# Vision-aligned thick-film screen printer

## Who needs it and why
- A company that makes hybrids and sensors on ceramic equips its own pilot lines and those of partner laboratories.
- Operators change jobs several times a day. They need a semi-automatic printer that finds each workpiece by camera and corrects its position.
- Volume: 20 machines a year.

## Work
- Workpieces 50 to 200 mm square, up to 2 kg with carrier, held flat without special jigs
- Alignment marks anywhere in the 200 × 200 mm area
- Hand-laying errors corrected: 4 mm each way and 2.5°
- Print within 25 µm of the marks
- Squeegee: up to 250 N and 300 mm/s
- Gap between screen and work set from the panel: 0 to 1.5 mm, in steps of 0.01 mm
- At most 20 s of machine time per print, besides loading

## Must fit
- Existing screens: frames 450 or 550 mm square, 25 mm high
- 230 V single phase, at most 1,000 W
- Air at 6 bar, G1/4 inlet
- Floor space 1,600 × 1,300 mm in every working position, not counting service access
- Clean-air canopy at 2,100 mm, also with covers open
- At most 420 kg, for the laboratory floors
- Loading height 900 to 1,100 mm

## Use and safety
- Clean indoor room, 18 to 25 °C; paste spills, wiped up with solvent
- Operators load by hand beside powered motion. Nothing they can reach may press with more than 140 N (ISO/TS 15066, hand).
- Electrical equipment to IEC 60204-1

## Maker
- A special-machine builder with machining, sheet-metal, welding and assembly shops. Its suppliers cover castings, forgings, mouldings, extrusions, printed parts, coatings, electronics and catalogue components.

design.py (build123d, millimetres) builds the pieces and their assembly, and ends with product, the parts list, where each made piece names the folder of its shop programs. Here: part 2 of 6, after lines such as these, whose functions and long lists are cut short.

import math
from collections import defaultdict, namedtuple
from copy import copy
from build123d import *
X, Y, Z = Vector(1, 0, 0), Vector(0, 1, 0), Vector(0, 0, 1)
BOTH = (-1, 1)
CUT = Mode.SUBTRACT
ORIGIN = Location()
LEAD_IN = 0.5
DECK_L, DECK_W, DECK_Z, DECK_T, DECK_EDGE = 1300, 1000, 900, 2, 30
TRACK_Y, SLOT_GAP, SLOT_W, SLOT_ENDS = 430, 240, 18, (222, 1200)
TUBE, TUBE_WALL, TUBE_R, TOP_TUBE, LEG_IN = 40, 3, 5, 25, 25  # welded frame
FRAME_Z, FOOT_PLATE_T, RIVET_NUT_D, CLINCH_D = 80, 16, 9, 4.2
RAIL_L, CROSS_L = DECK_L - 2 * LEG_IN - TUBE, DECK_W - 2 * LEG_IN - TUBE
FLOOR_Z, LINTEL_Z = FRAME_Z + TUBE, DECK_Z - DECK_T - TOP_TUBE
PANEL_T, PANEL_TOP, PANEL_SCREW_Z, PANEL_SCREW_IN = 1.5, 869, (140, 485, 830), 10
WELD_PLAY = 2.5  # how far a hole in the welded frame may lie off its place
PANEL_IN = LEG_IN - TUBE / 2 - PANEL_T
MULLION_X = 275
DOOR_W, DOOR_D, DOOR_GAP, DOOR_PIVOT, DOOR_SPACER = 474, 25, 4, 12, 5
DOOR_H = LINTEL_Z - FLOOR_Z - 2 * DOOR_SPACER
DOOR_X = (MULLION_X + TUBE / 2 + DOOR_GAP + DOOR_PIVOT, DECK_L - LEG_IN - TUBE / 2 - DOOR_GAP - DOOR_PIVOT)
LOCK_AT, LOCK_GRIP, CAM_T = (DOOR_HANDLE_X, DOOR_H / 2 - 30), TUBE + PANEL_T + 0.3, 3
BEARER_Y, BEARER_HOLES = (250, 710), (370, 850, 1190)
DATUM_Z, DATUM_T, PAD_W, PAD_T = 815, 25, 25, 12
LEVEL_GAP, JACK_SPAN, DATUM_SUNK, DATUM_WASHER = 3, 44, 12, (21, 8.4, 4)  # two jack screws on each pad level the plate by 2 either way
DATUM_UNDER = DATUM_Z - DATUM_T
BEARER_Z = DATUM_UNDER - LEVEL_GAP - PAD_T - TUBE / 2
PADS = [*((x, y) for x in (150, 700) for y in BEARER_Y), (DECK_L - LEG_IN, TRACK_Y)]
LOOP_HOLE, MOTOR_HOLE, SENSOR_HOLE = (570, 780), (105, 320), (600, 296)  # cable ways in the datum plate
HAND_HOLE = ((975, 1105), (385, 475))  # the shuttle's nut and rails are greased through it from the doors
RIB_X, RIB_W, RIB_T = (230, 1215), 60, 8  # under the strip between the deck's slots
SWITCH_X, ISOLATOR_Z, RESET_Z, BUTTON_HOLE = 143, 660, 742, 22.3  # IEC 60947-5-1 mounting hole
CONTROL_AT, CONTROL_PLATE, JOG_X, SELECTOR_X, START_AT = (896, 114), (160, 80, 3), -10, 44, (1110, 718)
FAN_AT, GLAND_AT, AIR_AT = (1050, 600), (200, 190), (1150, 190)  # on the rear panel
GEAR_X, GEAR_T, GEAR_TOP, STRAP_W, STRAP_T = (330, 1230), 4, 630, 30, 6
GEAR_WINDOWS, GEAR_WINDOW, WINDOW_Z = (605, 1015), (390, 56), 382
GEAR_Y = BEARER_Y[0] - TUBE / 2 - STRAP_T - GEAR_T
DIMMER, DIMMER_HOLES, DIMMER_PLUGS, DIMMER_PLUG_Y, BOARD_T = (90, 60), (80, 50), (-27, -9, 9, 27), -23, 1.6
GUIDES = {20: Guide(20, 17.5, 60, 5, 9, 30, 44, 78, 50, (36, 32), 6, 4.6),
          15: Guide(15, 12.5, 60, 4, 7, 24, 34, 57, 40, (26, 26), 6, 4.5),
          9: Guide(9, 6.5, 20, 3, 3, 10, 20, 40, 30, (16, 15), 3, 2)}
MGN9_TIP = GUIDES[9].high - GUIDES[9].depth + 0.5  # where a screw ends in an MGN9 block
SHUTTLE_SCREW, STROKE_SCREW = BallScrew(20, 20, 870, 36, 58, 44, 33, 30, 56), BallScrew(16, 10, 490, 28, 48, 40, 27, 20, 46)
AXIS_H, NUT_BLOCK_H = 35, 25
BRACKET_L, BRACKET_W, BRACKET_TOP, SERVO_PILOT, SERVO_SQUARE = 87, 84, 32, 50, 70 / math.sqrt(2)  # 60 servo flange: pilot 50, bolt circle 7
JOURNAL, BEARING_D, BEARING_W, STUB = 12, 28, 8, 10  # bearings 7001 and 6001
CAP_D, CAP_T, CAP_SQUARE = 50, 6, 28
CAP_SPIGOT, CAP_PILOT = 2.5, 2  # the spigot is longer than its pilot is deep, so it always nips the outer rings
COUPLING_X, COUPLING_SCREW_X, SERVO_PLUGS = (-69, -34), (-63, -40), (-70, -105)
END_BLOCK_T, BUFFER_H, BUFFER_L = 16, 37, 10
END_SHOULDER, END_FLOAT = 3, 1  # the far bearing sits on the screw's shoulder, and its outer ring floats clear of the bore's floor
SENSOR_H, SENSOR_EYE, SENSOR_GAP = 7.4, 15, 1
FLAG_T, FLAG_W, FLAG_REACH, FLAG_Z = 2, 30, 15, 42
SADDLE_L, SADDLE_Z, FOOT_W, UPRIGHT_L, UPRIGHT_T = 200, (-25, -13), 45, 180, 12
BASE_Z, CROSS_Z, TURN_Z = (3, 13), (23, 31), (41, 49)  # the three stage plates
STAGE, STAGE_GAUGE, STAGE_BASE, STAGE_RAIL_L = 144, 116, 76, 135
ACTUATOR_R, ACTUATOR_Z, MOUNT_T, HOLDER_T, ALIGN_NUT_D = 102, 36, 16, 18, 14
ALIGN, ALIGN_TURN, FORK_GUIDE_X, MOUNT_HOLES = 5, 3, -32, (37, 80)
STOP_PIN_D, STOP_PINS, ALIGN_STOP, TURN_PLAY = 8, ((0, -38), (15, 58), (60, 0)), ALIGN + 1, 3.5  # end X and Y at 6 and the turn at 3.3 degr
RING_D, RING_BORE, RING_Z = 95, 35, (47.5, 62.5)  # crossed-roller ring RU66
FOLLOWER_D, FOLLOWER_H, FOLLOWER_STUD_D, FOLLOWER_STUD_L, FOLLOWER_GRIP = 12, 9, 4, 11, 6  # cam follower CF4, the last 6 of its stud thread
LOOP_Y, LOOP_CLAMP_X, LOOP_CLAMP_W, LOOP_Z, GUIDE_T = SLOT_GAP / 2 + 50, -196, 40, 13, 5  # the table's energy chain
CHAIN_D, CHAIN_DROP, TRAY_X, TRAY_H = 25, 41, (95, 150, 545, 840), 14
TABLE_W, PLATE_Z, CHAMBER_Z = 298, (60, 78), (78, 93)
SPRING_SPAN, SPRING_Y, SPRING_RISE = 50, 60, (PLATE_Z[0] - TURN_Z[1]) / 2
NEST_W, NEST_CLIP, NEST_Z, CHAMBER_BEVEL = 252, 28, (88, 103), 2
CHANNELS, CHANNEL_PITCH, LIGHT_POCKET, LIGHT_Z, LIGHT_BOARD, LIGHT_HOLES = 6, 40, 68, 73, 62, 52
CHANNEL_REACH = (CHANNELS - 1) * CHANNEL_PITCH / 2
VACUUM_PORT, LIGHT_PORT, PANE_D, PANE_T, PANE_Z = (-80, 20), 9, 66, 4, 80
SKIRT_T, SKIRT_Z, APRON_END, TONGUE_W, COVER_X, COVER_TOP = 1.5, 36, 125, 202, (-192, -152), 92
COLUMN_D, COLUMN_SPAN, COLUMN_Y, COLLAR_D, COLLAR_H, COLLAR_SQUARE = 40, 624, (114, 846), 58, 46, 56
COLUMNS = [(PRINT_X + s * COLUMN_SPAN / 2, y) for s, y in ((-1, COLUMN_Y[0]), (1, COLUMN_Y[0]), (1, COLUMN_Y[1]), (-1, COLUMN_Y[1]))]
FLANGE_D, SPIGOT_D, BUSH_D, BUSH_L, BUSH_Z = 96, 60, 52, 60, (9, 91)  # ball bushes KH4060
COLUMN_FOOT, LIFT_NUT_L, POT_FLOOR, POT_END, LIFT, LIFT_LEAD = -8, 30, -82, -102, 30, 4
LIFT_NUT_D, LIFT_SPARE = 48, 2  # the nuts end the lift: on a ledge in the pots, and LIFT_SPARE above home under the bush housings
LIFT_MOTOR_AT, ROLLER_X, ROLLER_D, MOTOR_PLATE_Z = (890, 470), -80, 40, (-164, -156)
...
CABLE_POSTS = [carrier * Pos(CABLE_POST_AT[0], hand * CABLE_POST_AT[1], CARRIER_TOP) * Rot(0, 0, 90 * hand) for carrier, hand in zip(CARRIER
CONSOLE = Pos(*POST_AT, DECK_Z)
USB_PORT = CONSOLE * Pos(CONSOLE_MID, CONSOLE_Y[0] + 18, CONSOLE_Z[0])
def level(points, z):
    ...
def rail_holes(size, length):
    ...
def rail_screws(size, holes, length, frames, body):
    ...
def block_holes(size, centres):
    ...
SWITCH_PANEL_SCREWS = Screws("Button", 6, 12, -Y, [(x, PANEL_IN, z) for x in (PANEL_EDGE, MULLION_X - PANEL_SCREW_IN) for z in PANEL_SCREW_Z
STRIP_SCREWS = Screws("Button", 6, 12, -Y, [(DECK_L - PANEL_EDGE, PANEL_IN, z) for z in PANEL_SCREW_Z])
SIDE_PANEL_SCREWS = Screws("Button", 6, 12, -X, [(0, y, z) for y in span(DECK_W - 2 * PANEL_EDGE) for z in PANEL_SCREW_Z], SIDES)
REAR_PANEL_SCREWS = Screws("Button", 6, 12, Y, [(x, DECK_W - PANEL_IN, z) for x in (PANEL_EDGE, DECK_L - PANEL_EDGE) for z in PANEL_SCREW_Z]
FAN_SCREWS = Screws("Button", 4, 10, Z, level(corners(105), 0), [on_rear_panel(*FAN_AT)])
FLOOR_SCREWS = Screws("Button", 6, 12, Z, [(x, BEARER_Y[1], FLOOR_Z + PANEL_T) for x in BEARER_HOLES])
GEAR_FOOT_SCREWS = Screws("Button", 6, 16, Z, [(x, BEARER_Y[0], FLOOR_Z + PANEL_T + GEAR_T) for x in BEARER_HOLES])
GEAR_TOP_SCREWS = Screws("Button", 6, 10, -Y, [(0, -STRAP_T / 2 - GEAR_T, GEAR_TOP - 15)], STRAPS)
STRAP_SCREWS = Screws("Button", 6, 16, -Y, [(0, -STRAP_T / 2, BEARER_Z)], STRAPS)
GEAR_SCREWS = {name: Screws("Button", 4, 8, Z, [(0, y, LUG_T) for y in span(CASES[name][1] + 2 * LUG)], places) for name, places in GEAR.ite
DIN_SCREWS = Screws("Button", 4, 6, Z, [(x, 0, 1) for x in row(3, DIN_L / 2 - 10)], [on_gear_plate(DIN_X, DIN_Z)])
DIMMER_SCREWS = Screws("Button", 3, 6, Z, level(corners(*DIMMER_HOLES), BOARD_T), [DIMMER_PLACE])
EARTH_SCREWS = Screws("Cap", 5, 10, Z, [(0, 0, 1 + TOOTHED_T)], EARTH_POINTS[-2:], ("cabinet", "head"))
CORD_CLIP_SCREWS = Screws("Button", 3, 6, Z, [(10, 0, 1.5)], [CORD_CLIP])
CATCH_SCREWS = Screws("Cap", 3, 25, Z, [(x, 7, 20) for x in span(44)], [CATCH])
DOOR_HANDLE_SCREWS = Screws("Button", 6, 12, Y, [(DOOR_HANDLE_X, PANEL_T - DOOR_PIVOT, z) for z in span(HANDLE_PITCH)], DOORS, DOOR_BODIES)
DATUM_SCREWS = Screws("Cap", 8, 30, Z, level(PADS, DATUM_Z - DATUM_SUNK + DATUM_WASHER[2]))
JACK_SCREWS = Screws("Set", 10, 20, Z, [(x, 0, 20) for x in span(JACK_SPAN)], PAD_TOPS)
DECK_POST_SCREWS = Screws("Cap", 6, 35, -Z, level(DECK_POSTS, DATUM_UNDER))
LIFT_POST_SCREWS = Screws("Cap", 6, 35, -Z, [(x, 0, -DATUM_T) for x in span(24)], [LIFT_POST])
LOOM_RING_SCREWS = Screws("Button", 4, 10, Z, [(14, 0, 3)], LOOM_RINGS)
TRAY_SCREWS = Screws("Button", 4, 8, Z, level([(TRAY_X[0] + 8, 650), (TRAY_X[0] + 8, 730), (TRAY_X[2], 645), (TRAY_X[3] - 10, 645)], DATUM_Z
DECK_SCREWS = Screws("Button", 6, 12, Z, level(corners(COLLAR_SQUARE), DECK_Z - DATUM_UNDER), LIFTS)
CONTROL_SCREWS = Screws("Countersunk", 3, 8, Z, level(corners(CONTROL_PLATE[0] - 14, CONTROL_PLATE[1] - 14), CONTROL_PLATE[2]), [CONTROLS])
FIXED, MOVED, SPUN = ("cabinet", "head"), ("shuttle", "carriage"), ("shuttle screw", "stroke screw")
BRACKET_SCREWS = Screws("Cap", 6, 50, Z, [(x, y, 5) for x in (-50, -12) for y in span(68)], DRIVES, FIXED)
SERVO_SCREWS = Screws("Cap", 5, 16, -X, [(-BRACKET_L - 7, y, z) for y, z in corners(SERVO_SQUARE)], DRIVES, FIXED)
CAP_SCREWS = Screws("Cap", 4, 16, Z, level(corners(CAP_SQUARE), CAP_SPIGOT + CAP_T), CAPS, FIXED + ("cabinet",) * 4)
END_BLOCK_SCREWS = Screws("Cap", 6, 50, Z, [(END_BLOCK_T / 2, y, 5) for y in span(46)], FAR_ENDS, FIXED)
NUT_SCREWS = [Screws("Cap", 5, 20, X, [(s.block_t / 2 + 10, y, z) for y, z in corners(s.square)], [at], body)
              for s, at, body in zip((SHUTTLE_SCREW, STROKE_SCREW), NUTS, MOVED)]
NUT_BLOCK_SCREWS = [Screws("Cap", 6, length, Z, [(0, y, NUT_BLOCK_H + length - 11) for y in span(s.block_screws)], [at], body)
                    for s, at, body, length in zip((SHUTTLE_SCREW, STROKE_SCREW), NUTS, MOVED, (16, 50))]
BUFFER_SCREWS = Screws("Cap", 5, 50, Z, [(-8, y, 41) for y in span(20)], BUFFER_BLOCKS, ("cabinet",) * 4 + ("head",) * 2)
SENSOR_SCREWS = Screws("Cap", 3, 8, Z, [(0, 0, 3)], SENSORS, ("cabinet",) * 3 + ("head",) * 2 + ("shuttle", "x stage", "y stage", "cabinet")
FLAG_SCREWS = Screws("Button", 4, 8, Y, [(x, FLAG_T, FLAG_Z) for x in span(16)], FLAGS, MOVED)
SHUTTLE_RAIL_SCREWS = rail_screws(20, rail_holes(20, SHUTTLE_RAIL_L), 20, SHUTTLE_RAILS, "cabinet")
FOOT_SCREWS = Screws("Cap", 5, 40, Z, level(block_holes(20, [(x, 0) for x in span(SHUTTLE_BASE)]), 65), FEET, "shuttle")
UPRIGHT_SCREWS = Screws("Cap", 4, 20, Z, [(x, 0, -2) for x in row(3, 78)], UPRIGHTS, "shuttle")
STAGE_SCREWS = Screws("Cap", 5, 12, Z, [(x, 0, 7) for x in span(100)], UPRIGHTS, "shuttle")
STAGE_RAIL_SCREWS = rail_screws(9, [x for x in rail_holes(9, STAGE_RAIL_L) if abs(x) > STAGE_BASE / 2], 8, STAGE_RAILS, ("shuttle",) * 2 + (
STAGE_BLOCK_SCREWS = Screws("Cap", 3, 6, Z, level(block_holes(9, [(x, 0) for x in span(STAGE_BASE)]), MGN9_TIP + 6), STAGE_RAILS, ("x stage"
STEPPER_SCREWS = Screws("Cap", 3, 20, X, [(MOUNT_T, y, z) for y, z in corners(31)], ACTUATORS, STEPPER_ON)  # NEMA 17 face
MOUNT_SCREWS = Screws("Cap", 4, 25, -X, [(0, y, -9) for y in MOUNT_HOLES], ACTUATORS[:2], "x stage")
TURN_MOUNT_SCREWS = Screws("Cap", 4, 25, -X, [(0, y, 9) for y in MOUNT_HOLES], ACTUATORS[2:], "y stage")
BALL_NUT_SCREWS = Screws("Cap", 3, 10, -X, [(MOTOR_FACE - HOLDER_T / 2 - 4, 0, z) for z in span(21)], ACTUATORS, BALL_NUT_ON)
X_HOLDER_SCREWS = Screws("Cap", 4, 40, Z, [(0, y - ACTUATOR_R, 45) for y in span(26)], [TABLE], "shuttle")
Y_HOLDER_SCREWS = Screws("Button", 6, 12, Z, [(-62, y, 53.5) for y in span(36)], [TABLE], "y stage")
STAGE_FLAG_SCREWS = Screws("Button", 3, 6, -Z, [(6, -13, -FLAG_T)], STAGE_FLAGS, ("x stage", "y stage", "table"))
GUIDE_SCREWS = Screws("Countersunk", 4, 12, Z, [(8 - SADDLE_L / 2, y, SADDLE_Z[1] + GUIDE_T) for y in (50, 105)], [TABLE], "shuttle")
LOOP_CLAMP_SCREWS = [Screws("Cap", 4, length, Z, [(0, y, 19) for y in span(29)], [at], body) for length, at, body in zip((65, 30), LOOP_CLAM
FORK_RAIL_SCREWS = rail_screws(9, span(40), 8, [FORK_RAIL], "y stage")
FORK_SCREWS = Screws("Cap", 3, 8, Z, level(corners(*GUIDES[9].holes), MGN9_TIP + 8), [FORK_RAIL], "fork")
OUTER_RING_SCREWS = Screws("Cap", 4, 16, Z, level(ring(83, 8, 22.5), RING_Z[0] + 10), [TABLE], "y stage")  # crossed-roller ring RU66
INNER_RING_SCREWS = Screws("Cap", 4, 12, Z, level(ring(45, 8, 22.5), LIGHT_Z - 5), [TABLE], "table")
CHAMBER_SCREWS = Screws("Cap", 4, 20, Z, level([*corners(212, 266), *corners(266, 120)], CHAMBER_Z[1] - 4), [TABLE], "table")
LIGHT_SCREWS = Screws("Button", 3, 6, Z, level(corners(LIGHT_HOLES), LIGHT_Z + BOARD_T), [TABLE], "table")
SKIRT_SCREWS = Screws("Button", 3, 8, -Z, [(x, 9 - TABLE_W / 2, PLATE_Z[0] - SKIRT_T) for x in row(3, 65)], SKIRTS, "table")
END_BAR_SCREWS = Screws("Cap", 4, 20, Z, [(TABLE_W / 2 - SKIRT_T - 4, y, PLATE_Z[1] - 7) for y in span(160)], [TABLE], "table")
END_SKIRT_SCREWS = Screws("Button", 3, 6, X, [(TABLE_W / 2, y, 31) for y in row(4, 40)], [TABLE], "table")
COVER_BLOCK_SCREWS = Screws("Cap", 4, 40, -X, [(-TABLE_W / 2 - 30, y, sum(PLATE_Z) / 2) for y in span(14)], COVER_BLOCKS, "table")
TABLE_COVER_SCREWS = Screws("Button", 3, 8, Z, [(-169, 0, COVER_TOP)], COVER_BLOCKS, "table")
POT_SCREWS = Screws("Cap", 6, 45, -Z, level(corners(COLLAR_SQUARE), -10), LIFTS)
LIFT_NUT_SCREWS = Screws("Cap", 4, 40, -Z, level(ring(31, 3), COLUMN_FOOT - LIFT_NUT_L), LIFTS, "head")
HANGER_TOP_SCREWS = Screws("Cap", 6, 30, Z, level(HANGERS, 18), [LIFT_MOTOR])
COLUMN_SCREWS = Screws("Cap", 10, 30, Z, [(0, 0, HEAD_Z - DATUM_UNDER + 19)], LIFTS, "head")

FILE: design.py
PILLAR_SCREWS = Screws("Cap", 6, 35, -Z, [(0, 0, 7)], [HEAD * Pos(x, y, 0) for x, y in PILLARS], "head")
LID_SCREWS = Screws("Button", 5, 12, Z, [(0, 0, WALL_TOP)], PILLAR_SCREWS.frames, "head")
HOOD_SWITCH_SCREWS = Screws("Cap", 3, 20, Z, [(0, y, HOOD_SWITCH_H) for y in span(22)], [HOOD_SWITCH], "head")
HOOD_KEY_SCREWS = Screws("Cap", 3, 10, Z, [(x, 0, 4) for x in span(22)], [HOOD_KEY], "hood")
LEDGE_SCREWS = Screws("Cap", 6, 40, -Z, [(SCREEN_RAIL_SCREWS[0] / 2, y, -29) for y in span(SCREEN_RAIL_SCREWS[1])], SCREEN_RAILS, "head")
FILLER_SCREWS = Screws("Button", 6, 12, -Z, [((SCREEN_RAIL_SCREWS[0] + SCREEN_MAX - SCREEN) / 2, y, -PANEL_T) for y in span(SCREEN_RAIL_SCREWS[1])], SCREEN_RAILS, "head")
SCREEN_STOP_SCREWS = Screws("Cap", 6, 8, -Z, [(x, SCREEN / 2 + 5, -LIP_T) for x in span(404)], [HEAD], "head")
CLAMP_SCREWS = Screws("Cap", 5, 35, Z, level(ring(40, 2, 45), 29.5), CLAMPS, "head")
STROKE_RAIL_SCREWS = rail_screws(15, rail_holes(15, STROKE_RAIL_L), 16, STROKE_RAILS, "head")
SHOE_SCREWS = Screws("Cap", 4, 35, Z, level(block_holes(15, [(x, 0) for x in span(STROKE_BASE)]), 54), SHOES, "carriage")
BRIDGE_SCREWS = Screws("Cap", 6, 50, Z, [(0, y, BRIDGE_Z[1] - HEAD_T - 11) for y in span(14)], SHOES, "carriage")
CHEEK_SCREWS = Screws("Set", 5, 10, -X, [(-BRIDGE_T / 2 - CHEEK[0], y, BRIDGE_Z[0] - HEAD_T + CHEEK[1] / 2) for y in span(22)], SHOES, "carriage")
STEM_RAIL_SCREWS = rail_screws(9, rail_holes(9, STEM_RAIL_L), 8, [STEM_RAIL], "squeegee ram")
STEM_BLOCK_SCREWS = Screws("Cap", 3, 25, Z, level(corners(*GUIDES[9].holes), MGN9_TIP + 25), [STEM_BLOCK], "carriage")
TUBE_CLAMP_SCREWS = [Screws("Cap", 4, length, Z, [(0, 0, TUBE_CLAMP_H)], [at], body) for length, at, body in zip((40, 60), TUBE_CLAMPS, ("carriage", "head"))]
TOWER_SCREWS = Screws("Cap", 8, 55, -Z, [(x, 0, BRIDGE_Z[0] + 10) for x in span(64)], [CARRIAGE], "carriage")
RAM_Y, RAM_BODIES = BRIDGE_T / 2 + RAM[1] / 2, ("squeegee ram", "flood ram")
RAM_SCREWS = Screws("Cap", 5, 45, Y, [(x, BRIDGE_T / 2 + 37, TOWER_TOP - RAM[2] / 2 + z) for x, z in corners(34, 24)], RAMS, "carriage")
RAM_CAP_SCREWS = Screws("Cap", 6, 20, -Z, [(x, 21, CAP_Z[0]) for x in span(70)], RAMS, RAM_BODIES)
STEM_SCREWS = Screws("Cap", 5, 16, Y, [(x, STEM_Y + 6, sum(CAP_Z) / 2) for x in span(40)], RAMS, RAM_BODIES)
MICROMETER_SCREWS = Screws("Set", 5, 6, X, [(MICROMETER_AT[0] + 11, MICROMETER_AT[1], sum(EAR_Z) / 2)], RAMS, RAM_BODIES)
JAW_SCREWS = Screws("Button", 4, 16, Y, [(x, BLADE_Y + 9, JAW_TOP - 8) for x in row(3, 85)], [CARRIAGE], "squeegee")
VALVE_COVER_SCREWS = [Screws("Button", 4, 8, X * s, [(s * TOWER_W / 2, 45, z) for z in (217, 257)], [CARRIAGE], "carriage") for s in BOTH]
BLADE_VALVE_SCREWS = Screws("Button", 4, 8, Y, [(x, VALVE_COVER_Y[1], 220) for x in span(30)], [CARRIAGE], "carriage")

RIM_FRONT_SCREWS, RIM_REAR_SCREWS = [Screws("Cap", 4, 16, Y * way, [(s * SIDE_MID, y - 5 * way, z) for s in BOTH for z in (10, 28)], [HOOD], "hood")
                                     for y, way in ((WALL_FRONT, -1), (WALL_REAR, 1))]
HOOD_FLARE = math.tan(math.radians(HOOD_DRAFT))
HOOD_SCREWS = [Screws("Button", 5, 16, -Y, [(x, WALL_FRONT - HOOD_SEAT, HOOD_SCREW_Z) for x in HOOD_SCREW_X], [HOOD], "hood"),
               Screws("Button", 5, 16, Y, [(x, WALL_REAR + HOOD_SEAT, HOOD_SCREW_Z) for x in HOOD_SCREW_X], [HOOD], "hood"),
               *(Screws("Button", 5, 16, X * s, [(s * (WALL_X + HOOD_SEAT), y, HOOD_SCREW_Z) for y in HOOD_SCREW_Y], [HOOD], "hood") for s in BOTH)]
HOOD_MOUNTS = [place for screws in HOOD_SCREWS for place in screws.behind(HOOD_SEAT)]
HOOD_HANDLE_SCREWS = Screws("Cap", 6, 16, Z, [(x, 0, 7) for x in span(HANDLE_PITCH)], [HEAD * facing((0, WALL_FRONT, HANDLE_Z), -Y, X)], "hood")
HINGE_FIXED_SCREWS = Screws("Cap", 5, 35, Y, [(0, HINGE_R, z - HINGE_Z) for z in (-10, -30)], HINGE_BASES, "head")
HINGE_LEAF_SCREWS = Screws("Cap", 5, 35, Y, [(0, HINGE_R, z - HINGE_Z) for z in (12, 26)], HINGES, "hood")
STRUT_TOP_SCREWS = [Screws("Button", 5, 35, X * -s, [(-s * BRACKET_T / 2, y, 22) for y in (-40, 5)], [at], "hood") for s, at in zip(BOTH, STRUT_BRACKETS)]
STRUT_FOOT_SCREWS = Screws("Cap", 5, 16, -X, [(6 - SIDE_T, y, -30) for y in span(24)], STRUT_LUGS, "head")

ARM_BODIES, CARRIER_BODIES = ("front arm", "rear arm"), ("front camera", "rear camera")
CROSS_RAIL_SCREWS = rail_screws(15, rail_holes(15, CROSS_RAIL_L), 16, CROSS_RAILS, "head")
CROSS_CLAMP_SCREWS = Screws("Countersunk", 3, 10, Z, [(x, 0, SLOT_Z[0]) for x in row(4, 170)], [CROSS_CLAMP], "head")
END_STOP_SCREWS = Screws("Button", 4, 25, Z, [(0, 0, 16)], END_STOPS, "head")
ARM_CLAMP_SCREWS = Screws("Countersunk", 3, 8, Z, [(x, 0, SLOT_Z[0]) for x in row(3, 148)], ARM_CLAMPS, ARM_BODIES)
ARM_RAIL_SCREWS = rail_screws(15, ARM_RAIL_HOLES[:-1], 16, ARM_RAILS, ARM_BODIES)
ARM_STOP_SCREWS = Screws("Cap", 4, 20, Z, [(ARM_RAIL_HOLES[-1], 0, GUIDES[15].rail_h)], ARM_RAILS, ARM_BODIES)
SADDLE_HOLES = [(y, z) for y, z in block_holes(15, [(-ARM_T / 2, z) for z in CROSS_RAIL_Z]) if y < -ARM_T / 2 or z < -ARM_DEEP[0]]
SADDLE_SCREWS, ARM_SCREWS, CARRIER_SCREWS = [], [], []
for hand, arm, carrier, arm_body, carrier_body in zip(HANDS, ARMS, CARRIERS, ARM_BODIES, CARRIER_BODIES):
    SADDLE_SCREWS += [Screws("Cap", 4, 25, X, [(44, hand * y, z) for y, z in SADDLE_HOLES], [arm], arm_body)]
    ARM_SCREWS += [Screws("Cap", 6, 30, -X, [(ARM_ROOT - 18, 0, z) for z in (-14, -44, -80)], [arm], arm_body)]
    CARRIER_SCREWS += [Screws("Cap", 4, 12, Y * hand, [(x, hand * 41, z) for x, z in block_holes(15, [(0, ARM_RAIL_Z)])], [carrier], carrier_body)]
PAD_SCREWS = Screws("Countersunk", 3, 10, -Z, [(x, 0, SLOT_RAIL[1]) for x in span(22)], CARRIERS, CARRIER_BODIES)
CAMERA_SCREWS = Screws("Cap", 3, 25, X, [(CARRIER_W / 2 - LENS_AT[0], y, 12) for y in span(20)], CAMERAS, CARRIER_BODIES)
SPOT_SCREWS = Screws("Cap", 4, 12, X, [(CARRIER_W / 2 + 4 - SPOT_AT[0], y, 0) for y in span(26)], SPOTS, CARRIER_BODIES)
CABLE_POST_SCREWS = Screws("Cap", 4, 65, Z, [(0, 0, 58)], CABLE_POSTS, CARRIER_BODIES)

SOCKET_SCREWS = Screws("Cap", 6, 35, -Z, level(corners(COLLAR_SQUARE), DATUM_UNDER - DECK_Z), [CONSOLE])
POST_FLANGE_SCREWS = Screws("Cap", 6, 20, Z, level(corners(COLLAR_SQUARE), 8), [CONSOLE])
SWIVEL_STOP_SCREWS = Screws("Set", 12, 25, X, [(FLANGE_D / 2 - 1, 0, POST_Z[0] + 18)], [CONSOLE])
FRICTION_SCREWS = Screws("Set", 8, 12, Y, [(0, POST_D / 2 + BRAKE_PAD[1] + 12, 7.5)], [CONSOLE])
POST_SCREWS = Screws("Set", 8, 8, Y, [(0, POST_D / 2 + 8, 245)], [CONSOLE], "console")
POST_PIN_SCREWS = Screws("Set", 8, 12, Y, [(0, POST_D / 2 + 7, 229)], [CONSOLE], "console")  # its tip enters a hole in the post
ARM_LID_SCREWS = Screws("Button", 3, 8, Z, level([(-20, -22), (-20, 22), (140, 14)], CONSOLE_ARM_Z[1] + CONSOLE_T), [CONSOLE], "console")
CONSOLE_ARM_SCREWS = Screws("Cap", 6, 16, -Y, [(x, CONSOLE_Y[1], z) for x in (170, 380) for z in (230, 270)], [CONSOLE], "console")
BACK_SCREWS = Screws("Button", 3, 8, Y, [(CONSOLE_MID + x, CONSOLE_Y[1] + BACK_T, z) for x in span(464) for z in (190, 330, 470, 610)], [CONSOLE], "console")
PC_SCREWS = Screws("Button", 4, 6, Y, [(CONSOLE_MID + x, CONSOLE_Y[0] + CONSOLE_T, z) for x in span(444) for z in (326, 458, 590)], [CONSOLE], "console")
FASCIA_SCREWS = Screws("Countersunk", 3, 8, -Y, [(CONSOLE_MID + x, CONSOLE_Y[0] - FASCIA_T, sum(FASCIA_Z) / 2 + z) for x, z in [*corners(240, 102), (-223, 0), (223, 0)]], [CONSOLE], "console")
GRIP_SCREWS = Screws("Button", 6, 12, -X, [(CONSOLE_X[1] - CONSOLE_T, GRIP_Y, z) for z in GRIP_Z], [CONSOLE], "console")
USB_SCREWS = Screws("Button", 3, 8, Z, [(x, 0, CONSOLE_T) for x in span(38)], [USB_PORT], "console")

# Dowels. One rail of each pair is pushed against a row of them, and the carriage lines up the other.
PLATES, STAGE_PLATES = ("Datum plate-1", "Head plate-1"), ("Stage base-1", "X plate-1", "Y plate-1")
SHUTTLE_DOWELS = Dowels(DOWEL_D, 16, [(x, (GUIDES[20].rail_w + DOWEL_D) / 2, 3.5) for x in row(5, 190)], SHUTTLE_RAILS[:1], PLATES, FIXED)
STROKE_DOWELS = Dowels(DOWEL_D, 16, [(x, (GUIDES[15].rail_w + DOWEL_D) / 2, 3.5) for x in row(3, 190)], STROKE_RAILS[1:], PLATES[1:], FIXED[1:])
STAGE_DOWELS = Dowels(SMALL_DOWEL_D, 10, [(x, (GUIDES[9].rail_w + SMALL_DOWEL_D) / 2, 1.5) for x in span(72)], STAGE_RAILS[::2], STAGE_PLATES, ("shuttle", "x stage"))
BRACKET_DOWELS = Dowels(DOWEL_D, 16, [(-31, y, 6 - AXIS_H) for y in span(68)], DRIVES, PLATES, FIXED)
END_BLOCK_DOWELS = Dowels(DOWEL_D, 16, [(END_BLOCK_T / 2, y, 6 - AXIS_H) for y in span(24)], FAR_ENDS, PLATES, FIXED)
CHAMBER_DOWELS = Dowels(SMALL_DOWEL_D, 10, level(corners(266)[::3], CHAMBER_Z[0] + 4), [TABLE], ["Table plate-1"], ["table"])
STOP_DOWELS = Dowels(STOP_PIN_D, 24, [(0, 0, 24)], [TABLE * Pos(*at, zs[0]) for at, zs in zip(STOP_PINS, (BASE_Z, CROSS_Z, TURN_Z))], STAGE_PLATES, ("shuttle", "x stage", "y stage"))
SWING_DOWELS = Dowels(STOP_PIN_D, 24, [(0, SWING_STOP, 12)], [SWING_PIVOT], ["Blade holder-1"], ["squeegee"])

# Nuts in the frame's tubes and in thin sheet, each with the copy that it is set in
RIVET_NUTS = [*((place, hosts[k // 3]) for screws, grip, hosts in (
    (SWITCH_PANEL_SCREWS, PANEL_T, ["Leg-1", "Mullion-1"]), (STRIP_SCREWS, PANEL_T, ["Leg-2"]), (SIDE_PANEL_SCREWS, PANEL_T, ["Leg-1", "Leg-4", "Leg-3", "Leg-2"]),
    (REAR_PANEL_SCREWS, PANEL_T, ["Leg-4", "Leg-3"]), (FLOOR_SCREWS, PANEL_T, ["Bearer-2"]), (GEAR_FOOT_SCREWS, PANEL_T + GEAR_T, ["Bearer-1"]),
    (STRAP_SCREWS, STRAP_T, ["Bearer-3"])) for k, place in enumerate(screws.behind(grip))), *zip(DOOR_PINS, ["Sill-1", "Lintel-1"] * 2)]
CLINCH_NUTS = [(place * Rot(180, 0, 0), host) for screws, grip, host in (
    (HOOD_SWITCH_SCREWS, HOOD_SWITCH_H + LID_T, "Inner cover-1"),
    (BACK_SCREWS, BACK_T + CONSOLE_T, "Console box-1"), (FASCIA_SCREWS, FASCIA_T + CONSOLE_T, "Console box-1"),
    (CORD_CLIP_SCREWS, 1.5 + PANEL_T, "Floor pan-1")) for place in screws.behind(grip)]
DECK_CLINCH_NUTS = [(place * Rot(180, 0, 0), "Deck-1") for place in CONTROL_SCREWS.behind(CONTROL_PLATE[2] + DECK_T)]

# ---------------------------------------------------------------- cabinet

def box_tube(along, limits, u=TUBE, v=TUBE, wall=TUBE_WALL, r=TUBE_R):
    for inset, mode in ((0, Mode.ADD), (wall, CUT)):
        a, b = u / 2 - inset, v / 2 - inset
        prism(along, limits, [(-a, -b, r - inset), (a, -b, r - inset), (a, b, r - inset), (-a, b, r - inset)], mode)


def make_leg():
    with BuildPart() as p:
        box_tube(Z, (0, DECK_Z - DECK_T - FRAME_Z))
        for along in (X, Y):
            bore(RIVET_NUT_D, along, (-TUBE / 2, 0), *[(PANEL_SCREW_IN, z - FRAME_Z) for z in PANEL_SCREW_Z])
    return p.part


def frame_rail(length, high=TUBE, holes=()):
    """A frame tube along X with a vent in its side; holes (diameter, x, y) are in its top."""
    with BuildPart() as p:
        box_tube(X, length, TUBE, high)
        bore(4.5, Y, (TUBE / 2, 0))
        for d, x, y in holes:
            bore(d, Z, (high / 2, 0), (x, y))
    return p.part


PIVOT_Y = PANEL_IN + DOOR_PIVOT - LEG_IN


def make_sill():
    catch = CATCH.position - Vector(DECK_L / 2, LEG_IN)
    return frame_rail(RAIL_L, holes=[*((RIVET_NUT_D, x - DECK_L / 2, PIVOT_Y) for x in DOOR_X),
                                     *((CATCH_SCREWS.d, catch.X + s.position.X, catch.Y + s.position.Y) for s in CATCH_SCREWS.seats)])


def make_lintel():
    return frame_rail(RAIL_L, TOP_TUBE, [(RIVET_NUT_D, DECK_L / 2 - x, PIVOT_Y) for x in DOOR_X])


def make_cross_tube():
    return frame_rail(CROSS_L)


def make_top_cross_tube():
    return frame_rail(CROSS_L, TOP_TUBE)


def make_bearer():
    return frame_rail(RAIL_L, holes=[(RIVET_NUT_D, x - DECK_L / 2, 0) for x in BEARER_HOLES])


def make_mullion():
    with BuildPart() as p:
        add(frame_rail(LINTEL_Z - FLOOR_Z))
        SWITCH_PANEL_SCREWS.on(MULLION).drill(RIVET_NUT_D, 0, -TUBE / 2)
    return p.part


def make_foot_plate():
    with BuildPart() as p:
        block(TUBE, TUBE, (-FOOT_PLATE_T, 0))
        bore(16, Z, (0, -FOOT_PLATE_T))
    return p.part


def make_pad():
    with BuildPart() as p:
        block(60, PAD_W, (-PAD_T, 0))
        bore(8, Z, (0, -PAD_T))
    return p.part


def make_floor_pan():
    with BuildPart() as p:
        block((10, DECK_L - 10), (LEG_IN + TUBE / 2 + 8, DECK_W - LEG_IN - TUBE / 2 - 8), (FLOOR_Z, FLOOR_Z + PANEL_T), 3)
        FLOOR_SCREWS.clearance()
        CORD_CLIP_SCREWS.on(ORIGIN).drill(CLINCH_D, 0, -6)
        GEAR_FOOT_SCREWS.clearance()
    return p.part


def make_gear_strap():  # the left one comes off to let the lift belt out
    with BuildPart() as p:
        block(STRAP_W, STRAP_T, (GEAR_TOP - 30, BEARER_Z + 15))
        STRAP_SCREWS.clearance()
        GEAR_TOP_SCREWS.tapped()
    return p.part


def make_mounting_plate():
    (x0, x1), foot, half = GEAR_X, FLOOR_Z + PANEL_T, (GEAR_WINDOW[0] - GEAR_WINDOW[1]) / 2
    low = foot + 3 * GEAR_T
    with BuildPart() as p:
        prism(Y, (GEAR_Y, GEAR_Y + GEAR_T), [(x0, low), (x1, low), (x1, GEAR_TOP, 3), (x0, GEAR_TOP, 3)])
        flange(Vector((x0 + x1) / 2, GEAR_Y, foot), x1 - x0, -Z, Y, 46, GEAR_T)
        for x in GEAR_WINDOWS:
            slot(GEAR_WINDOW[1], Y, (GEAR_Y, GEAR_Y + GEAR_T), (x - half, WINDOW_Z), (x + half, WINDOW_Z))
        GEAR_FOOT_SCREWS.clearance()
        GEAR_TOP_SCREWS.on(ORIGIN).clearance()
        for screws in (*GEAR_SCREWS.values(), DIN_SCREWS):
            screws.on(ORIGIN).tapped()
        DIMMER_SCREWS.on(ORIGIN).drill(CLINCH_D, 0, -20)
    return p.part


def make_switch_panel():
    with BuildPart() as p:
        block((LEG_IN - TUBE / 2, MULLION_X + TUBE / 2), (PANEL_IN, PANEL_IN + PANEL_T), (FRAME_Z, PANEL_TOP), 2, Y)
        bore(BUTTON_HOLE, Y, (0, 10), (SWITCH_X, ISOLATOR_Z), (SWITCH_X, RESET_Z))
        SWITCH_PANEL_SCREWS.clearance()
    return p.part


def make_corner_strip():
    with BuildPart() as p:
        block((DECK_L - LEG_IN - TUBE / 2, DECK_L - LEG_IN + TUBE / 2), (PANEL_IN, PANEL_IN + PANEL_T), (FRAME_Z, PANEL_TOP), 2, Y)
        STRIP_SCREWS.clearance()
    return p.part


def make_side_panel():
    with BuildPart() as p:
        block((0, PANEL_T), CROSS_L + 2 * TUBE, (FRAME_Z, PANEL_TOP), 2, X)
        block((0, PANEL_T), CROSS_L - 16, (PANEL_TOP - 3 * PANEL_T, PANEL_TOP), mode=CUT)
        flange(Vector(0, 0, PANEL_TOP), CROSS_L - 20, Z, X, 25, PANEL_T)
        for _, y, z in (seat.position for seat in SIDE_PANEL_SCREWS.seats):
            slot(7, X, (0, PANEL_T), (y - WELD_PLAY, z), (y + WELD_PLAY, z))
    return p.part


def make_rear_panel():
    ys = (DECK_W - PANEL_IN - PANEL_T, DECK_W - PANEL_IN)
    with BuildPart() as p:
        block((LEG_IN - TUBE / 2, DECK_L - LEG_IN + TUBE / 2), ys, (FRAME_Z, PANEL_TOP), 2, Y)
        block(tuple(DECK_L / 2 + x for x in span(RAIL_L - 16)), ys, (PANEL_TOP - 3 * PANEL_T, PANEL_TOP), mode=CUT)
        flange(Vector(DECK_L / 2, ys[1], PANEL_TOP), RAIL_L - 20, Z, -Y, 25, PANEL_T)
        for x, z in (FAN_AT, (450, 250)):  # fan outlet and air inlet
            with BuildSketch(across(Y, ys[0])):
                with Locations(*[(x, z + dz) for dz in row(9, 11)]):
                    SlotOverall(90, 6)
            extrude(amount=PANEL_T, dir=Y, mode=CUT)
        bore(16.4, Y, ys, GLAND_AT, AIR_AT)
        FAN_SCREWS.on(ORIGIN).clearance()
        for x, _, z in (seat.position for seat in REAR_PANEL_SCREWS.seats):
            slot(7, Y, ys, (x - WELD_PLAY, z), (x + WELD_PLAY, z))
    return p.part


def make_door():
    with BuildPart() as p:
        pan((DOOR_W / 2 - DOOR_PIVOT, -DOOR_PIVOT, 0), X, Z, Y, (DOOR_W, DOOR_H - 0.2), DOOR_D, PANEL_T)
        bore(8.3, Z, DOOR_H)
        bore(BUTTON_HOLE, Y, (-DOOR_PIVOT, 0), *[(LOCK_AT[0], s * LOCK_AT[1]) for s in BOTH])
        DOOR_HANDLE_SCREWS.clearance()
    return p.part


def make_door_spacer():  # a door stands on it; at the top the same gap is left free
    with BuildPart() as p:
        rod(16, Z, (0, DOOR_SPACER))
        bore(8.1, Z, (0, DOOR_SPACER))
    return p.part


def make_deck():
    zs = (DECK_Z, DECK_Z - DECK_T)
    with BuildPart() as p:
        pan((DECK_L / 2, DECK_W / 2, DECK_Z), X, Y, -Z, (DECK_L, DECK_W), DECK_EDGE, DECK_T)
        for y in span(SLOT_GAP):
            slot(SLOT_W, Z, zs, *[(x, TRACK_Y + y) for x in SLOT_ENDS])
        bore(COLLAR_D + 1, Z, zs, *COLUMNS)
        bore(POST_D + 2, Z, zs, POST_AT)
        bore(DUCT_D + 4, Z, zs, DUCT_AT)
        bore(BUTTON_HOLE, Z, zs, START_AT, *[(CONTROL_AT[0] + x, CONTROL_AT[1]) for x in (JOG_X, SELECTOR_X)])
        DECK_SCREWS.on(ORIGIN).clearance()
        POST_FLANGE_SCREWS.on(ORIGIN).clearance()
        CONTROL_SCREWS.on(ORIGIN).drill(CLINCH_D, 0, -8)
    return p.part


def make_deck_rib():  # bonded under the deck and borne by three posts; a hand on the strip bends it by 1 of the 3 that it clears the saddle
    with BuildPart() as p:
        block(RIB_X, RIB_W, RIB_T)
    return p.part


def make_deck_post():
    return spacer_rod(PILLAR_D, DECK_Z - DECK_T - RIB_T - DATUM_Z, (6, 6))


def make_control_plate():
    length, width, t = CONTROL_PLATE
    with BuildPart() as p:
        block(length, width, (0, t), 2)
        bore(BUTTON_HOLE, Z, (0, t), (JOG_X, 0), (SELECTOR_X, 0))
        CONTROL_SCREWS.clearance()
    return p.part


def make_datum_plate():
    zs = (DATUM_Z, DATUM_UNDER)
    with BuildPart() as p:
        prism(Z, zs, [(58, 60, 20), (790, 60, 20), (790, 275, 30), (1290, 275, 20), (1290, 640, 20), (890, 640, 30), (890, 935, 20), (58, 935, 20)])
        for xs, ys in (((190, 660), (110, 250)), ((190, 470), (660, 870)), HAND_HOLE):
            block(xs, ys, zs, 20, mode=CUT)
        bore(SPIGOT_D, Z, zs, *COLUMNS, lead=LEAD_IN)
        bore(44, Z, zs, DUCT_AT, POST_AT, LOOP_HOLE, MOTOR_HOLE)
        bore(14, Z, zs, SENSOR_HOLE)
        bore(DATUM_SCREWS.d + 2 * WELD_PLAY, Z, zs, *PADS)
        bore(DATUM_WASHER[0] + 2 * WELD_PLAY, Z, (DATUM_Z, DATUM_Z - DATUM_SUNK), *PADS)
        HANGER_TOP_SCREWS.on(ORIGIN).clearance(sunk=12)
        JACK_SCREWS.on(ORIGIN).drill(JACK_SCREWS.d, DATUM_T, -DATUM_T)
        for dowels in (SHUTTLE_DOWELS, BRACKET_DOWELS, END_BLOCK_DOWELS):
            dowels.on(ORIGIN, 0).reamed()
        for screws in (POT_SCREWS, SOCKET_SCREWS, DECK_POST_SCREWS, LIFT_POST_SCREWS):
            screws.on(ORIGIN).clearance()
        for screws, sets in ((SHUTTLE_RAIL_SCREWS, ()), (BRACKET_SCREWS, [0]), (END_BLOCK_SCREWS, [0]), (BUFFER_SCREWS, range(4)), (SENSOR_SCREWS, range(2)),
                             (EARTH_SCREWS, [0]), (LOOP_CLAMP_SCREWS[1], ()), (TRAY_SCREWS, ()), (LOOM_RING_SCREWS, ())):
            screws.on(ORIGIN, *sets).tapped()
    return p.part


def circuit_board(size, holes):
    with BuildPart() as p:
        block(*size, (0, BOARD_T), 3)
        bore(3.2, Z, (0, BOARD_T), *corners(*holes))
    return p.part


def make_dimmer_board():
    return circuit_board(DIMMER, DIMMER_HOLES)


def make_backlight_board():
    return circuit_board((LIGHT_BOARD, LIGHT_BOARD), [LIGHT_HOLES])


# ---------------------------------------------------------------- ball screw drives and shuttle

def make_drive_bracket():
    with BuildPart() as p:
        block((-BRACKET_L, CAP_PILOT), BRACKET_W, (-AXIS_H, BRACKET_TOP), 2)
        block((-BRACKET_L + 15, -20), 52, (-AXIS_H, BRACKET_TOP), 11, mode=CUT)
        bore(BEARING_D, X, (CAP_PILOT, -2 * BEARING_W), lead=LEAD_IN)
        bore(24, X, (0, -20))
        bore(SERVO_PILOT, X, (-BRACKET_L, -BRACKET_L + 4), lead=LEAD_IN)
        bore(34, X, (-BRACKET_L, -BRACKET_L + 20))
        bore(5.5, Y, (-BRACKET_W / 2, 0), (COUPLING_SCREW_X[0], 0))  # lets a key reach the coupling from the side
        BRACKET_SCREWS.clearance(sunk=30)
        BRACKET_DOWELS.hole_and_slot()
        SERVO_SCREWS.tapped()
        CAP_SCREWS.on(DRIVES[0], 0).tapped()
    return p.part


def make_bearing_cap():
    spigot, top = BEARING_D - 0.1, CAP_SPIGOT + CAP_T
    with BuildPart() as p:
        turned((23, 0), (spigot - 0.6, 0), (spigot, 0.3), (spigot, CAP_SPIGOT), (CAP_D, CAP_SPIGOT), (CAP_D, top - LEAD_IN), (CAP_D - 2 * LEAD_IN, top), (23, top))
        CAP_SCREWS.clearance()
    return p.part


def make_end_block():
    with BuildPart() as p:
        block((0, END_BLOCK_T), 64, (-AXIS_H, 20), 2)
        bore(BEARING_D, X, (0, END_SHOULDER + BEARING_W + END_FLOAT), lead=LEAD_IN)
        bore(24, X, (0, END_BLOCK_T))
        END_BLOCK_SCREWS.clearance(sunk=20)
        END_BLOCK_DOWELS.hole_and_slot()
    return p.part


def nut_block(k):
    screw = (SHUTTLE_SCREW, STROKE_SCREW)[k]
    with BuildPart() as p:
        block(screw.block_t, screw.block_screws + 14, 2 * NUT_BLOCK_H, 2, X)
        bore(screw.nut_d, X, span(screw.block_t)[::-1], lead=LEAD_IN)
        NUT_SCREWS[k].tapped()
        NUT_BLOCK_SCREWS[k].tapped()
    return p.part


def make_shuttle_nut_block():
    return nut_block(0)


def make_stroke_nut_block():
    return nut_block(1)


def make_buffer_block():
    with BuildPart() as p:
        block((-16, 0), 34, (0, BUFFER_H + 10), 2)
        bore(5, X, (0, -16), (0, BUFFER_H))
        BUFFER_SCREWS.clearance(sunk=10)
    return p.part


def make_saddle_foot():
    with BuildPart() as p:
        block(SADDLE_L, FOOT_W, (GUIDES[20].high, DECK_Z + SADDLE_Z[0] - DATUM_Z), 2)
        FOOT_SCREWS.clearance()
        FLAG_SCREWS.on(FEET[0], 0).tapped()
    return p.part


def make_saddle():
    with BuildPart() as p:
        block(SADDLE_L, SLOT_GAP + 16, SADDLE_Z, 5)
        FOOT_SCREWS.on(TABLE).clearance(sunk=10)
        NUT_BLOCK_SCREWS[0].on(TABLE).clearance(sunk=10)
        UPRIGHT_SCREWS.on(TABLE).tapped(past=5)
        GUIDE_SCREWS.tapped(past=6)
    return p.part


def make_cable_guide():  # keeps the table's leads in the middle of the deck's slot, and tows their chain
    zs, root, tip, mid = (SADDLE_Z[1], SADDLE_Z[1] + GUIDE_T), 16 - SADDLE_L / 2, LOOP_CLAMP_X - 9, SLOT_GAP / 2
    with BuildPart() as p:
        prism(Z, zs, [(root, 40, 3), (root, mid - 8, 3), (root - 10, mid - 8, 3), (root - 30, mid + 20, 8), (tip + 18, LOOP_Y + 24, 4), (tip, LOOP_Y + 24, 4),
                      (tip, mid - 15, 8), (root - 20, 40, 8)])
        slot(11, Z, zs, (-170, mid + 1), (-133, mid + 1))
        GUIDE_SCREWS.clearance()
        LOOP_CLAMP_SCREWS[0].on(TABLE).tapped()
    return p.part


def make_chain_post():
    with BuildPart() as p:
        block(12, LOOP_CLAMP_W, (-CHAIN_DROP, 0))
        LOOP_CLAMP_SCREWS[0].clearance()
    return p.part


def make_chain_tray():  # the chain rolls on its side between the two folded edges, over the datum plate's window
    (x0, x1, x2, x3), back, side = TRAY_X, 3 * PANEL_T, LOOP_CLAMP_W / 2 + 5
    y0, y1 = TRACK_Y + LOOP_Y - side, LOOP_HOLE[1] + side
    with BuildPart() as p:
        prism(Z, (DATUM_Z, DATUM_Z + PANEL_T), [(x0, y0 + 60, 5), (x1, y0 + back), (x3, y0 + back), (x3, y0 + 80, 5), (x2, y0 + 80, 10), (x2, y1 - back), (x1, y1 - back), (x0, y1 - 60, 5)])
        for end, y, s in ((x3, y0, -1), (x2, y1, 1)):
            flange(Vector((x1 + end) / 2, y, DATUM_Z), end - x1, Y * s, Z, TRAY_H, PANEL_T)
        for screws in (TRAY_SCREWS, LOOP_CLAMP_SCREWS[1]):
            screws.on(ORIGIN).clearance()
    return p.part


def make_sensor_flag():
    low = SENSOR_H + SENSOR_GAP
    with BuildPart() as p:
        prism(Y, (0, FLAG_T), symmetric([(FLAG_W / 2, low + 3 * FLAG_T), (FLAG_W / 2, FLAG_Z + 9, 3)]))
        flange(Vector(0, 0, low), FLAG_W, -Z, Y, FLAG_REACH, FLAG_T)
        for x, _, z in (seat.position for seat in FLAG_SCREWS.seats):
            slot(CLEARANCE[4], Y, (0, FLAG_T), (x, z - 1), (x, z + 1))
    return p.part


def make_upright():
    with BuildPart() as p:
        block(UPRIGHT_L, UPRIGHT_T, (SADDLE_Z[1], BASE_Z[0]), 4)
        UPRIGHT_SCREWS.clearance(sunk=10)
        STAGE_SCREWS.tapped()
    return p.part


# ---------------------------------------------------------------- alignment stage

def make_stage_base():
    with BuildPart() as p:
        block((-100, 106), SLOT_GAP + 20, BASE_Z, 8)
        STAGE_SCREWS.on(TABLE).clearance(sunk=10)
        for screws in (STAGE_RAIL_SCREWS.on(TABLE, 0, 1), X_HOLDER_SCREWS, SENSOR_SCREWS.on(TABLE, 5)):
            screws.tapped(past=6)
        for dowels in (STAGE_DOWELS, STOP_DOWELS):
            dowels.on(TABLE, 0).reamed()
    return p.part


def stop_slot(at, along, zs):
    """The slot whose ends meet the stop pin of the plate below."""
    slot(STOP_PIN_D + 2, Z, zs, *[tuple(Vector(at) + along * s * (ALIGN_STOP - 1))[:2] for s in BOTH])


def make_x_plate():
    with BuildPart() as p:
        block(STAGE, STAGE, CROSS_Z, 2)
        bore(50, Z, CROSS_Z)
        stop_slot(STOP_PINS[0], X, CROSS_Z)
        for dowels in (STAGE_DOWELS, STOP_DOWELS):
            dowels.on(TABLE, 1).reamed()
        STAGE_BLOCK_SCREWS.on(TABLE, 0, 1).clearance(sunk=5)
        for screws in (STAGE_RAIL_SCREWS.on(TABLE, 2, 3), SENSOR_SCREWS.on(TABLE, 6), STAGE_FLAG_SCREWS.on(TABLE, 0)):
            screws.tapped(past=4)
        MOUNT_SCREWS.on(TABLE).tapped()
    return p.part


def make_y_plate():
    with BuildPart() as p:
        block(STAGE, STAGE, TURN_Z, 2)
        bore(68, Z, TURN_Z)
        bore(RING_D, Z, (TURN_Z[1], RING_Z[0]), lead=0.3)
        stop_slot(STOP_PINS[1], Y, TURN_Z)
        STOP_DOWELS.on(TABLE, 2).reamed()
        bore(4, Z, TURN_Z, (-SPRING_SPAN / 2, SPRING_Y))
        STAGE_BLOCK_SCREWS.on(TABLE, 2, 3).clearance(sunk=5)
        for screws in (OUTER_RING_SCREWS, Y_HOLDER_SCREWS, SENSOR_SCREWS.on(TABLE, 7), STAGE_FLAG_SCREWS.on(TABLE, 1)):
            screws.tapped(past=4)
        for screws in (TURN_MOUNT_SCREWS, FORK_RAIL_SCREWS):
            screws.on(TABLE).tapped()
    return p.part


def make_stage_flag():
    with BuildPart() as p:
        block((0, 12), (-18, 6), (-FLAG_T, 0), 1)
        STAGE_FLAG_SCREWS.clearance()
    return p.part


def make_stepper_mount():
    end = MOUNT_HOLES[1] + 5
    with BuildPart() as p:
        prism(X, (0, MOUNT_T), [(-21, -21, 3), (21, -21, 2), (21, -14, 4.5), (end, -14, 2), (end, -4, 2), (21, -4, 4.5), (21, 21, 3), (-21, 21, 3)])
        bore(22.1, X, (0, MOUNT_T))
        STEPPER_SCREWS.clearance()
        MOUNT_SCREWS.clearance()
    return p.part


def make_x_nut_holder():
    with BuildPart() as p:
        block(HOLDER_T, (-ACTUATOR_R - 19, -ACTUATOR_R + 19), (BASE_Z[1], 51), 2)
        bore(ALIGN_NUT_D, X, HOLDER_T, (-ACTUATOR_R, ACTUATOR_Z), lead=LEAD_IN)
        BALL_NUT_SCREWS.on(TABLE, 0).tapped()
        X_HOLDER_SCREWS.clearance(sunk=10)
    return p.part


def make_y_nut_holder():
    half = [(-ACTUATOR_R - 12, HOLDER_T / 2), (-STAGE / 2, HOLDER_T / 2, 8.5), (-STAGE / 2, 26, 2), (-52, 26, 2)]
    with BuildPart() as p:
        prism(Z, (21, 57), half + [(x, -y, *r) for x, y, *r in half[::-1]])
        block((18 - ACTUATOR_R, 0), STAGE, (21, TURN_Z[1]), mode=CUT)
        bore(ALIGN_NUT_D, Y, span(HOLDER_T)[::-1], (-ACTUATOR_R, ACTUATOR_Z), lead=LEAD_IN)
        BALL_NUT_SCREWS.on(TABLE, 1).tapped()
        Y_HOLDER_SCREWS.clearance(sunk=10)
    return p.part


def make_fork():
    seat, web = STAGE / 2 + GUIDES[9].high, STAGE / 2 + MGN9_TIP + FORK_SCREWS.length
    with BuildPart() as p:
        prism(Z, (21, 57), [(FORK_GUIDE_X - 14, seat), (HOLDER_T / 2, seat), (HOLDER_T / 2, ACTUATOR_R + 12), (-HOLDER_T / 2, ACTUATOR_R + 12),
                            (-HOLDER_T / 2, web, 6.5), (FORK_GUIDE_X - 14, web)])
        block(STAGE, (seat, ACTUATOR_R - 12), (21, 34), mode=CUT)
        block(FOLLOWER_D + 0.04, (seat, ACTUATOR_R + 12), (PLATE_Z[0] - FOLLOWER_H - 1, 57), mode=CUT)
        bore(ALIGN_NUT_D, X, span(HOLDER_T)[::-1], (ACTUATOR_R, ACTUATOR_Z), lead=LEAD_IN)
        BALL_NUT_SCREWS.on(TABLE, 2).tapped()
        FORK_SCREWS.on(TABLE).clearance()
    return p.part


# ---------------------------------------------------------------- table

def make_table_plate():
    low = PLATE_Z[0]
    with BuildPart() as p:
        block(TABLE_W, TABLE_W, PLATE_Z, 2)
        bore(100, Z, (low, low + 5))  # room for the ring bearing
        rod(58, Z, (RING_Z[1], low + 5))
        rod(RING_BORE - 0.03, Z, (low, RING_Z[1]))  # its pilot
        bore(STOP_PIN_D + 2 * TURN_PLAY, Z, (low, low + 7), STOP_PINS[2])  # its play ends the turn
        block((-TABLE_W, -55), (-10, 32), PLATE_Z, 9, mode=CUT)  # way for the vacuum tube
        bore(LIGHT_PORT, Z, PLATE_Z)  # way for the lamp lead
        bore(FOLLOWER_STUD_D, Z, PLATE_Z, (0, ACTUATOR_R))  # reamed for the cam follower
        bore(12, Z, (low + FOLLOWER_GRIP, PLATE_Z[1]), (0, ACTUATOR_R))  # its nut
        bore(4, Z, (low, low + 9), (SPRING_SPAN / 2, SPRING_Y))  # spring post
        block(LIGHT_POCKET, LIGHT_POCKET, (LIGHT_Z, PLATE_Z[1]), 6, mode=CUT)  # backlight
        INNER_RING_SCREWS.clearance(sunk=10)
        END_BAR_SCREWS.clearance(sunk=10)
        for screws in (CHAMBER_SCREWS, SKIRT_SCREWS, COVER_BLOCK_SCREWS, LIGHT_SCREWS):
            screws.on(TABLE).tapped()
        STAGE_FLAG_SCREWS.on(TABLE, 2).tapped()
        CHAMBER_DOWELS.reamed()
    return p.part


def clipped(width, r):
    a, b = width / 2, width / 2 - NEST_CLIP
    return [(x, y, r) for x, y in ((a, -b), (a, b), (b, a), (-b, a), (-a, b), (-a, -b), (-b, -a), (b, -a))]


def make_vacuum_chamber():  # with its stone it comes off from above, and goes back on two dowels
    floor = (NEST_Z[0], NEST_Z[0] - 2)
    with BuildPart() as p:
        block(TABLE_W, TABLE_W, CHAMBER_Z)
        chamfer(p.edges().group_by(Axis.Z)[-1], CHAMBER_BEVEL)
        block(TABLE_W, TABLE_W, CHAMBER_Z, 2, mode=Mode.INTERSECT)
        prism(Z, NEST_Z, clipped(NEST_W + 0.6, 6.5), CUT)
        for y in row(CHANNELS, CHANNEL_PITCH):  # vacuum channels
            slot(8, Z, floor, (-CHANNEL_REACH, y), (CHANNEL_REACH, y))
        slot(8, Z, floor, (VACUUM_PORT[0], -CHANNEL_REACH), (VACUUM_PORT[0], CHANNEL_REACH))
        bore(PANE_D - 6, Z, CHAMBER_Z)
        bore(PANE_D + 0.4, Z, (CHAMBER_Z[0], PANE_Z + PANE_T))  # the vacuum draws the pane onto this ledge
        bore(8, Z, CHAMBER_Z, VACUUM_PORT)
        CHAMBER_SCREWS.clearance(sunk=10)
        CHAMBER_DOWELS.hole_and_slot()
    return p.part


def make_light_pane():
    with BuildPart() as p:
        rod(PANE_D, Z, (0, PANE_T))
    return p.part


def make_table_skirt():
    with BuildPart() as p:
        block(TABLE_W - 2 * SKIRT_T, (-TABLE_W / 2, SKIRT_T - TABLE_W / 2), (SKIRT_Z, PLATE_Z[0] - 3 * SKIRT_T))
        flange(Vector(0, -TABLE_W / 2, PLATE_Z[0]), TABLE_W - 2 * SKIRT_T, Z, Y, 14, SKIRT_T)
        SKIRT_SCREWS.clearance()
    return p.part

def make_front_apron():
    face, left, right, low, top = SKIRT_T - TABLE_W / 2, SKIRT_T - TABLE_W / 2, APRON_END - 3 * SKIRT_T, 4, SKIRT_Z + 14
    with BuildPart() as p:
        prism(Y, (face, face + SKIRT_T), [(left, low), (right, low), (right, top), (left + 20, top)])
        flange(Vector(APRON_END, face, (low + top) / 2), top - low, X, Y, 16, SKIRT_T)
    return p.part


def mirrored(part):
    with BuildPart() as p:
        add(part.mirror(Plane.XZ))
    return p.part


def make_rear_apron():
    return mirrored(make_front_apron())


def make_end_skirt():
    a, b = TABLE_W / 2, TONGUE_W / 2
    with BuildPart() as p:
        prism(X, (a - SKIRT_T, a), [(-b, 3, 1), (b, 3, 1), (b, SKIRT_Z - 6, 1), (a, SKIRT_Z), (a, PLATE_Z[0]), (-a, PLATE_Z[0]), (-a, SKIRT_Z), (-b, SKIRT_Z - 6, 1)])
        END_SKIRT_SCREWS.clearance()
    return p.part


def make_end_bar():
    with BuildPart() as p:
        block((TABLE_W / 2 - SKIRT_T - 8, TABLE_W / 2 - SKIRT_T), 180, (PLATE_Z[0] - 35, PLATE_Z[0]))
        END_BAR_SCREWS.tapped()
        END_SKIRT_SCREWS.tapped(past=5)
    return p.part


def make_cover_block():
    with BuildPart() as p:
        block((-TABLE_W / 2 - 30, -TABLE_W / 2), 25, (PLATE_Z[0], COVER_TOP - SKIRT_T))
        COVER_BLOCK_SCREWS.clearance()
        TABLE_COVER_SCREWS.tapped()
    return p.part


def make_table_cover():
    (x0, x1), back, high = COVER_X, 3 * SKIRT_T, COVER_TOP - 4
    with BuildPart() as p:
        block((x0 + back, x1), TABLE_W - 2 * back, (COVER_TOP - SKIRT_T, COVER_TOP))
        flange(Vector(x0, 0, COVER_TOP), TABLE_W - 2 * back, -X, -Z, high, SKIRT_T, ears=back - SKIRT_T - 0.2)
        for s in BOTH:
            flange(Vector((x0 + back + x1) / 2, s * TABLE_W / 2, COVER_TOP), x1 - x0 - back, Y * s, -Z, high, SKIRT_T)
            block((x0, x0 + back), (s * TABLE_W / 2, s * (TABLE_W / 2 - SKIRT_T)), (COVER_TOP - high, COVER_TOP - back))
        TABLE_COVER_SCREWS.on(TABLE).clearance()
    return p.part


# ---------------------------------------------------------------- columns and lift

def make_bush_housing():
    deck, top, foot = DECK_Z - DECK_T - DATUM_UNDER, DECK_Z + COLLAR_H - DATUM_UNDER, BUSH_Z[0] - 4
    spigot, waist, nose = SPIGOT_D - 0.04, 70, COLUMN_FOOT + LIFT_SPARE
    with BuildPart() as p:
        turned((0, nose), (LIFT_NUT_D + 1, nose), (LIFT_NUT_D + 1, foot), (spigot - 1, foot), (spigot, foot + LEAD_IN),
               (spigot, DATUM_T), (FLANGE_D, DATUM_T), (FLANGE_D, DATUM_T + 12), (waist, DATUM_T + 12),
               (waist, deck - 12), (FLANGE_D, deck - 12), (FLANGE_D, deck), (COLLAR_D, deck), (COLLAR_D, top - 1), (COLLAR_D - 2, top), (0, top))
        bore(BUSH_D, Z, (top, BUSH_Z[0]), lead=LEAD_IN)
        bore(COLUMN_D + 4, Z, (nose, top))
        POT_SCREWS.tapped()
        DECK_SCREWS.tapped()
    return p.part


def sleeve(d, hole, length):
    with BuildPart() as p:
        rod(d, Z, (0, length))
        bore(hole, Z, (0, length))
    return p.part


def make_bush_spacer():
    return sleeve(BUSH_D - 0.2, COLUMN_D + 4, BUSH_Z[1] - BUSH_Z[0] - BUSH_L)


def make_column():
    top, spigot = HEAD_Z - DATUM_UNDER, COLUMN_SPIGOT - 0.04
    with BuildPart() as p:
        turned((0, COLUMN_FOOT), (COLUMN_D - 1, COLUMN_FOOT), (COLUMN_D, COLUMN_FOOT + 1), (COLUMN_D, top), (spigot, top), (spigot, top + 6.5), (spigot - 1, top + 7), (0, top + 7))
        bore(22, Z, (COLUMN_FOOT, COLUMN_FOOT + 60))  # room for the lift screw
        COLUMN_SCREWS.tapped()
        LIFT_NUT_SCREWS.tapped()
    return p.part


def make_lift_pot():
    spigot, end = SPIGOT_D - 0.04, POT_END - CAP_PILOT
    with BuildPart() as p:
        turned((0, end), (63, end), (64, end + LEAD_IN), (64, -10), (FLANGE_D, -10), (FLANGE_D, 0), (spigot, 0), (spigot, 3.5), (spigot - 1, 4), (0, 4))
        bore(LIFT_NUT_D + 2, Z, (4, COLUMN_FOOT - LIFT_NUT_L - LIFT), lead=LEAD_IN)  # the nut lands here as the mesh meets the nest
        bore(40, Z, (0, POT_FLOOR))
        bore(24, Z, (end, 0))
        bore(BEARING_D, Z, (end, POT_END + 2 * BEARING_W), lead=LEAD_IN)
        POT_SCREWS.clearance()
        CAP_SCREWS.on(LIFTS[0], 2).tapped()
    return p.part


def spacer_rod(d, length, threads):
    """A round bar, tapped at its foot and at its top."""
    with BuildPart() as p:
        turned((0, 0), (d - 1, 0), (d, LEAD_IN), (d, length - LEAD_IN), (d - 1, length), (0, length))
        bore(threads[0], Z, (0, 16))
        bore(threads[1], Z, (length, length - 16))
    return p.part


def make_hanger():
    return spacer_rod(HANGER_D, -MOTOR_PLATE_Z[1], (6, 6))
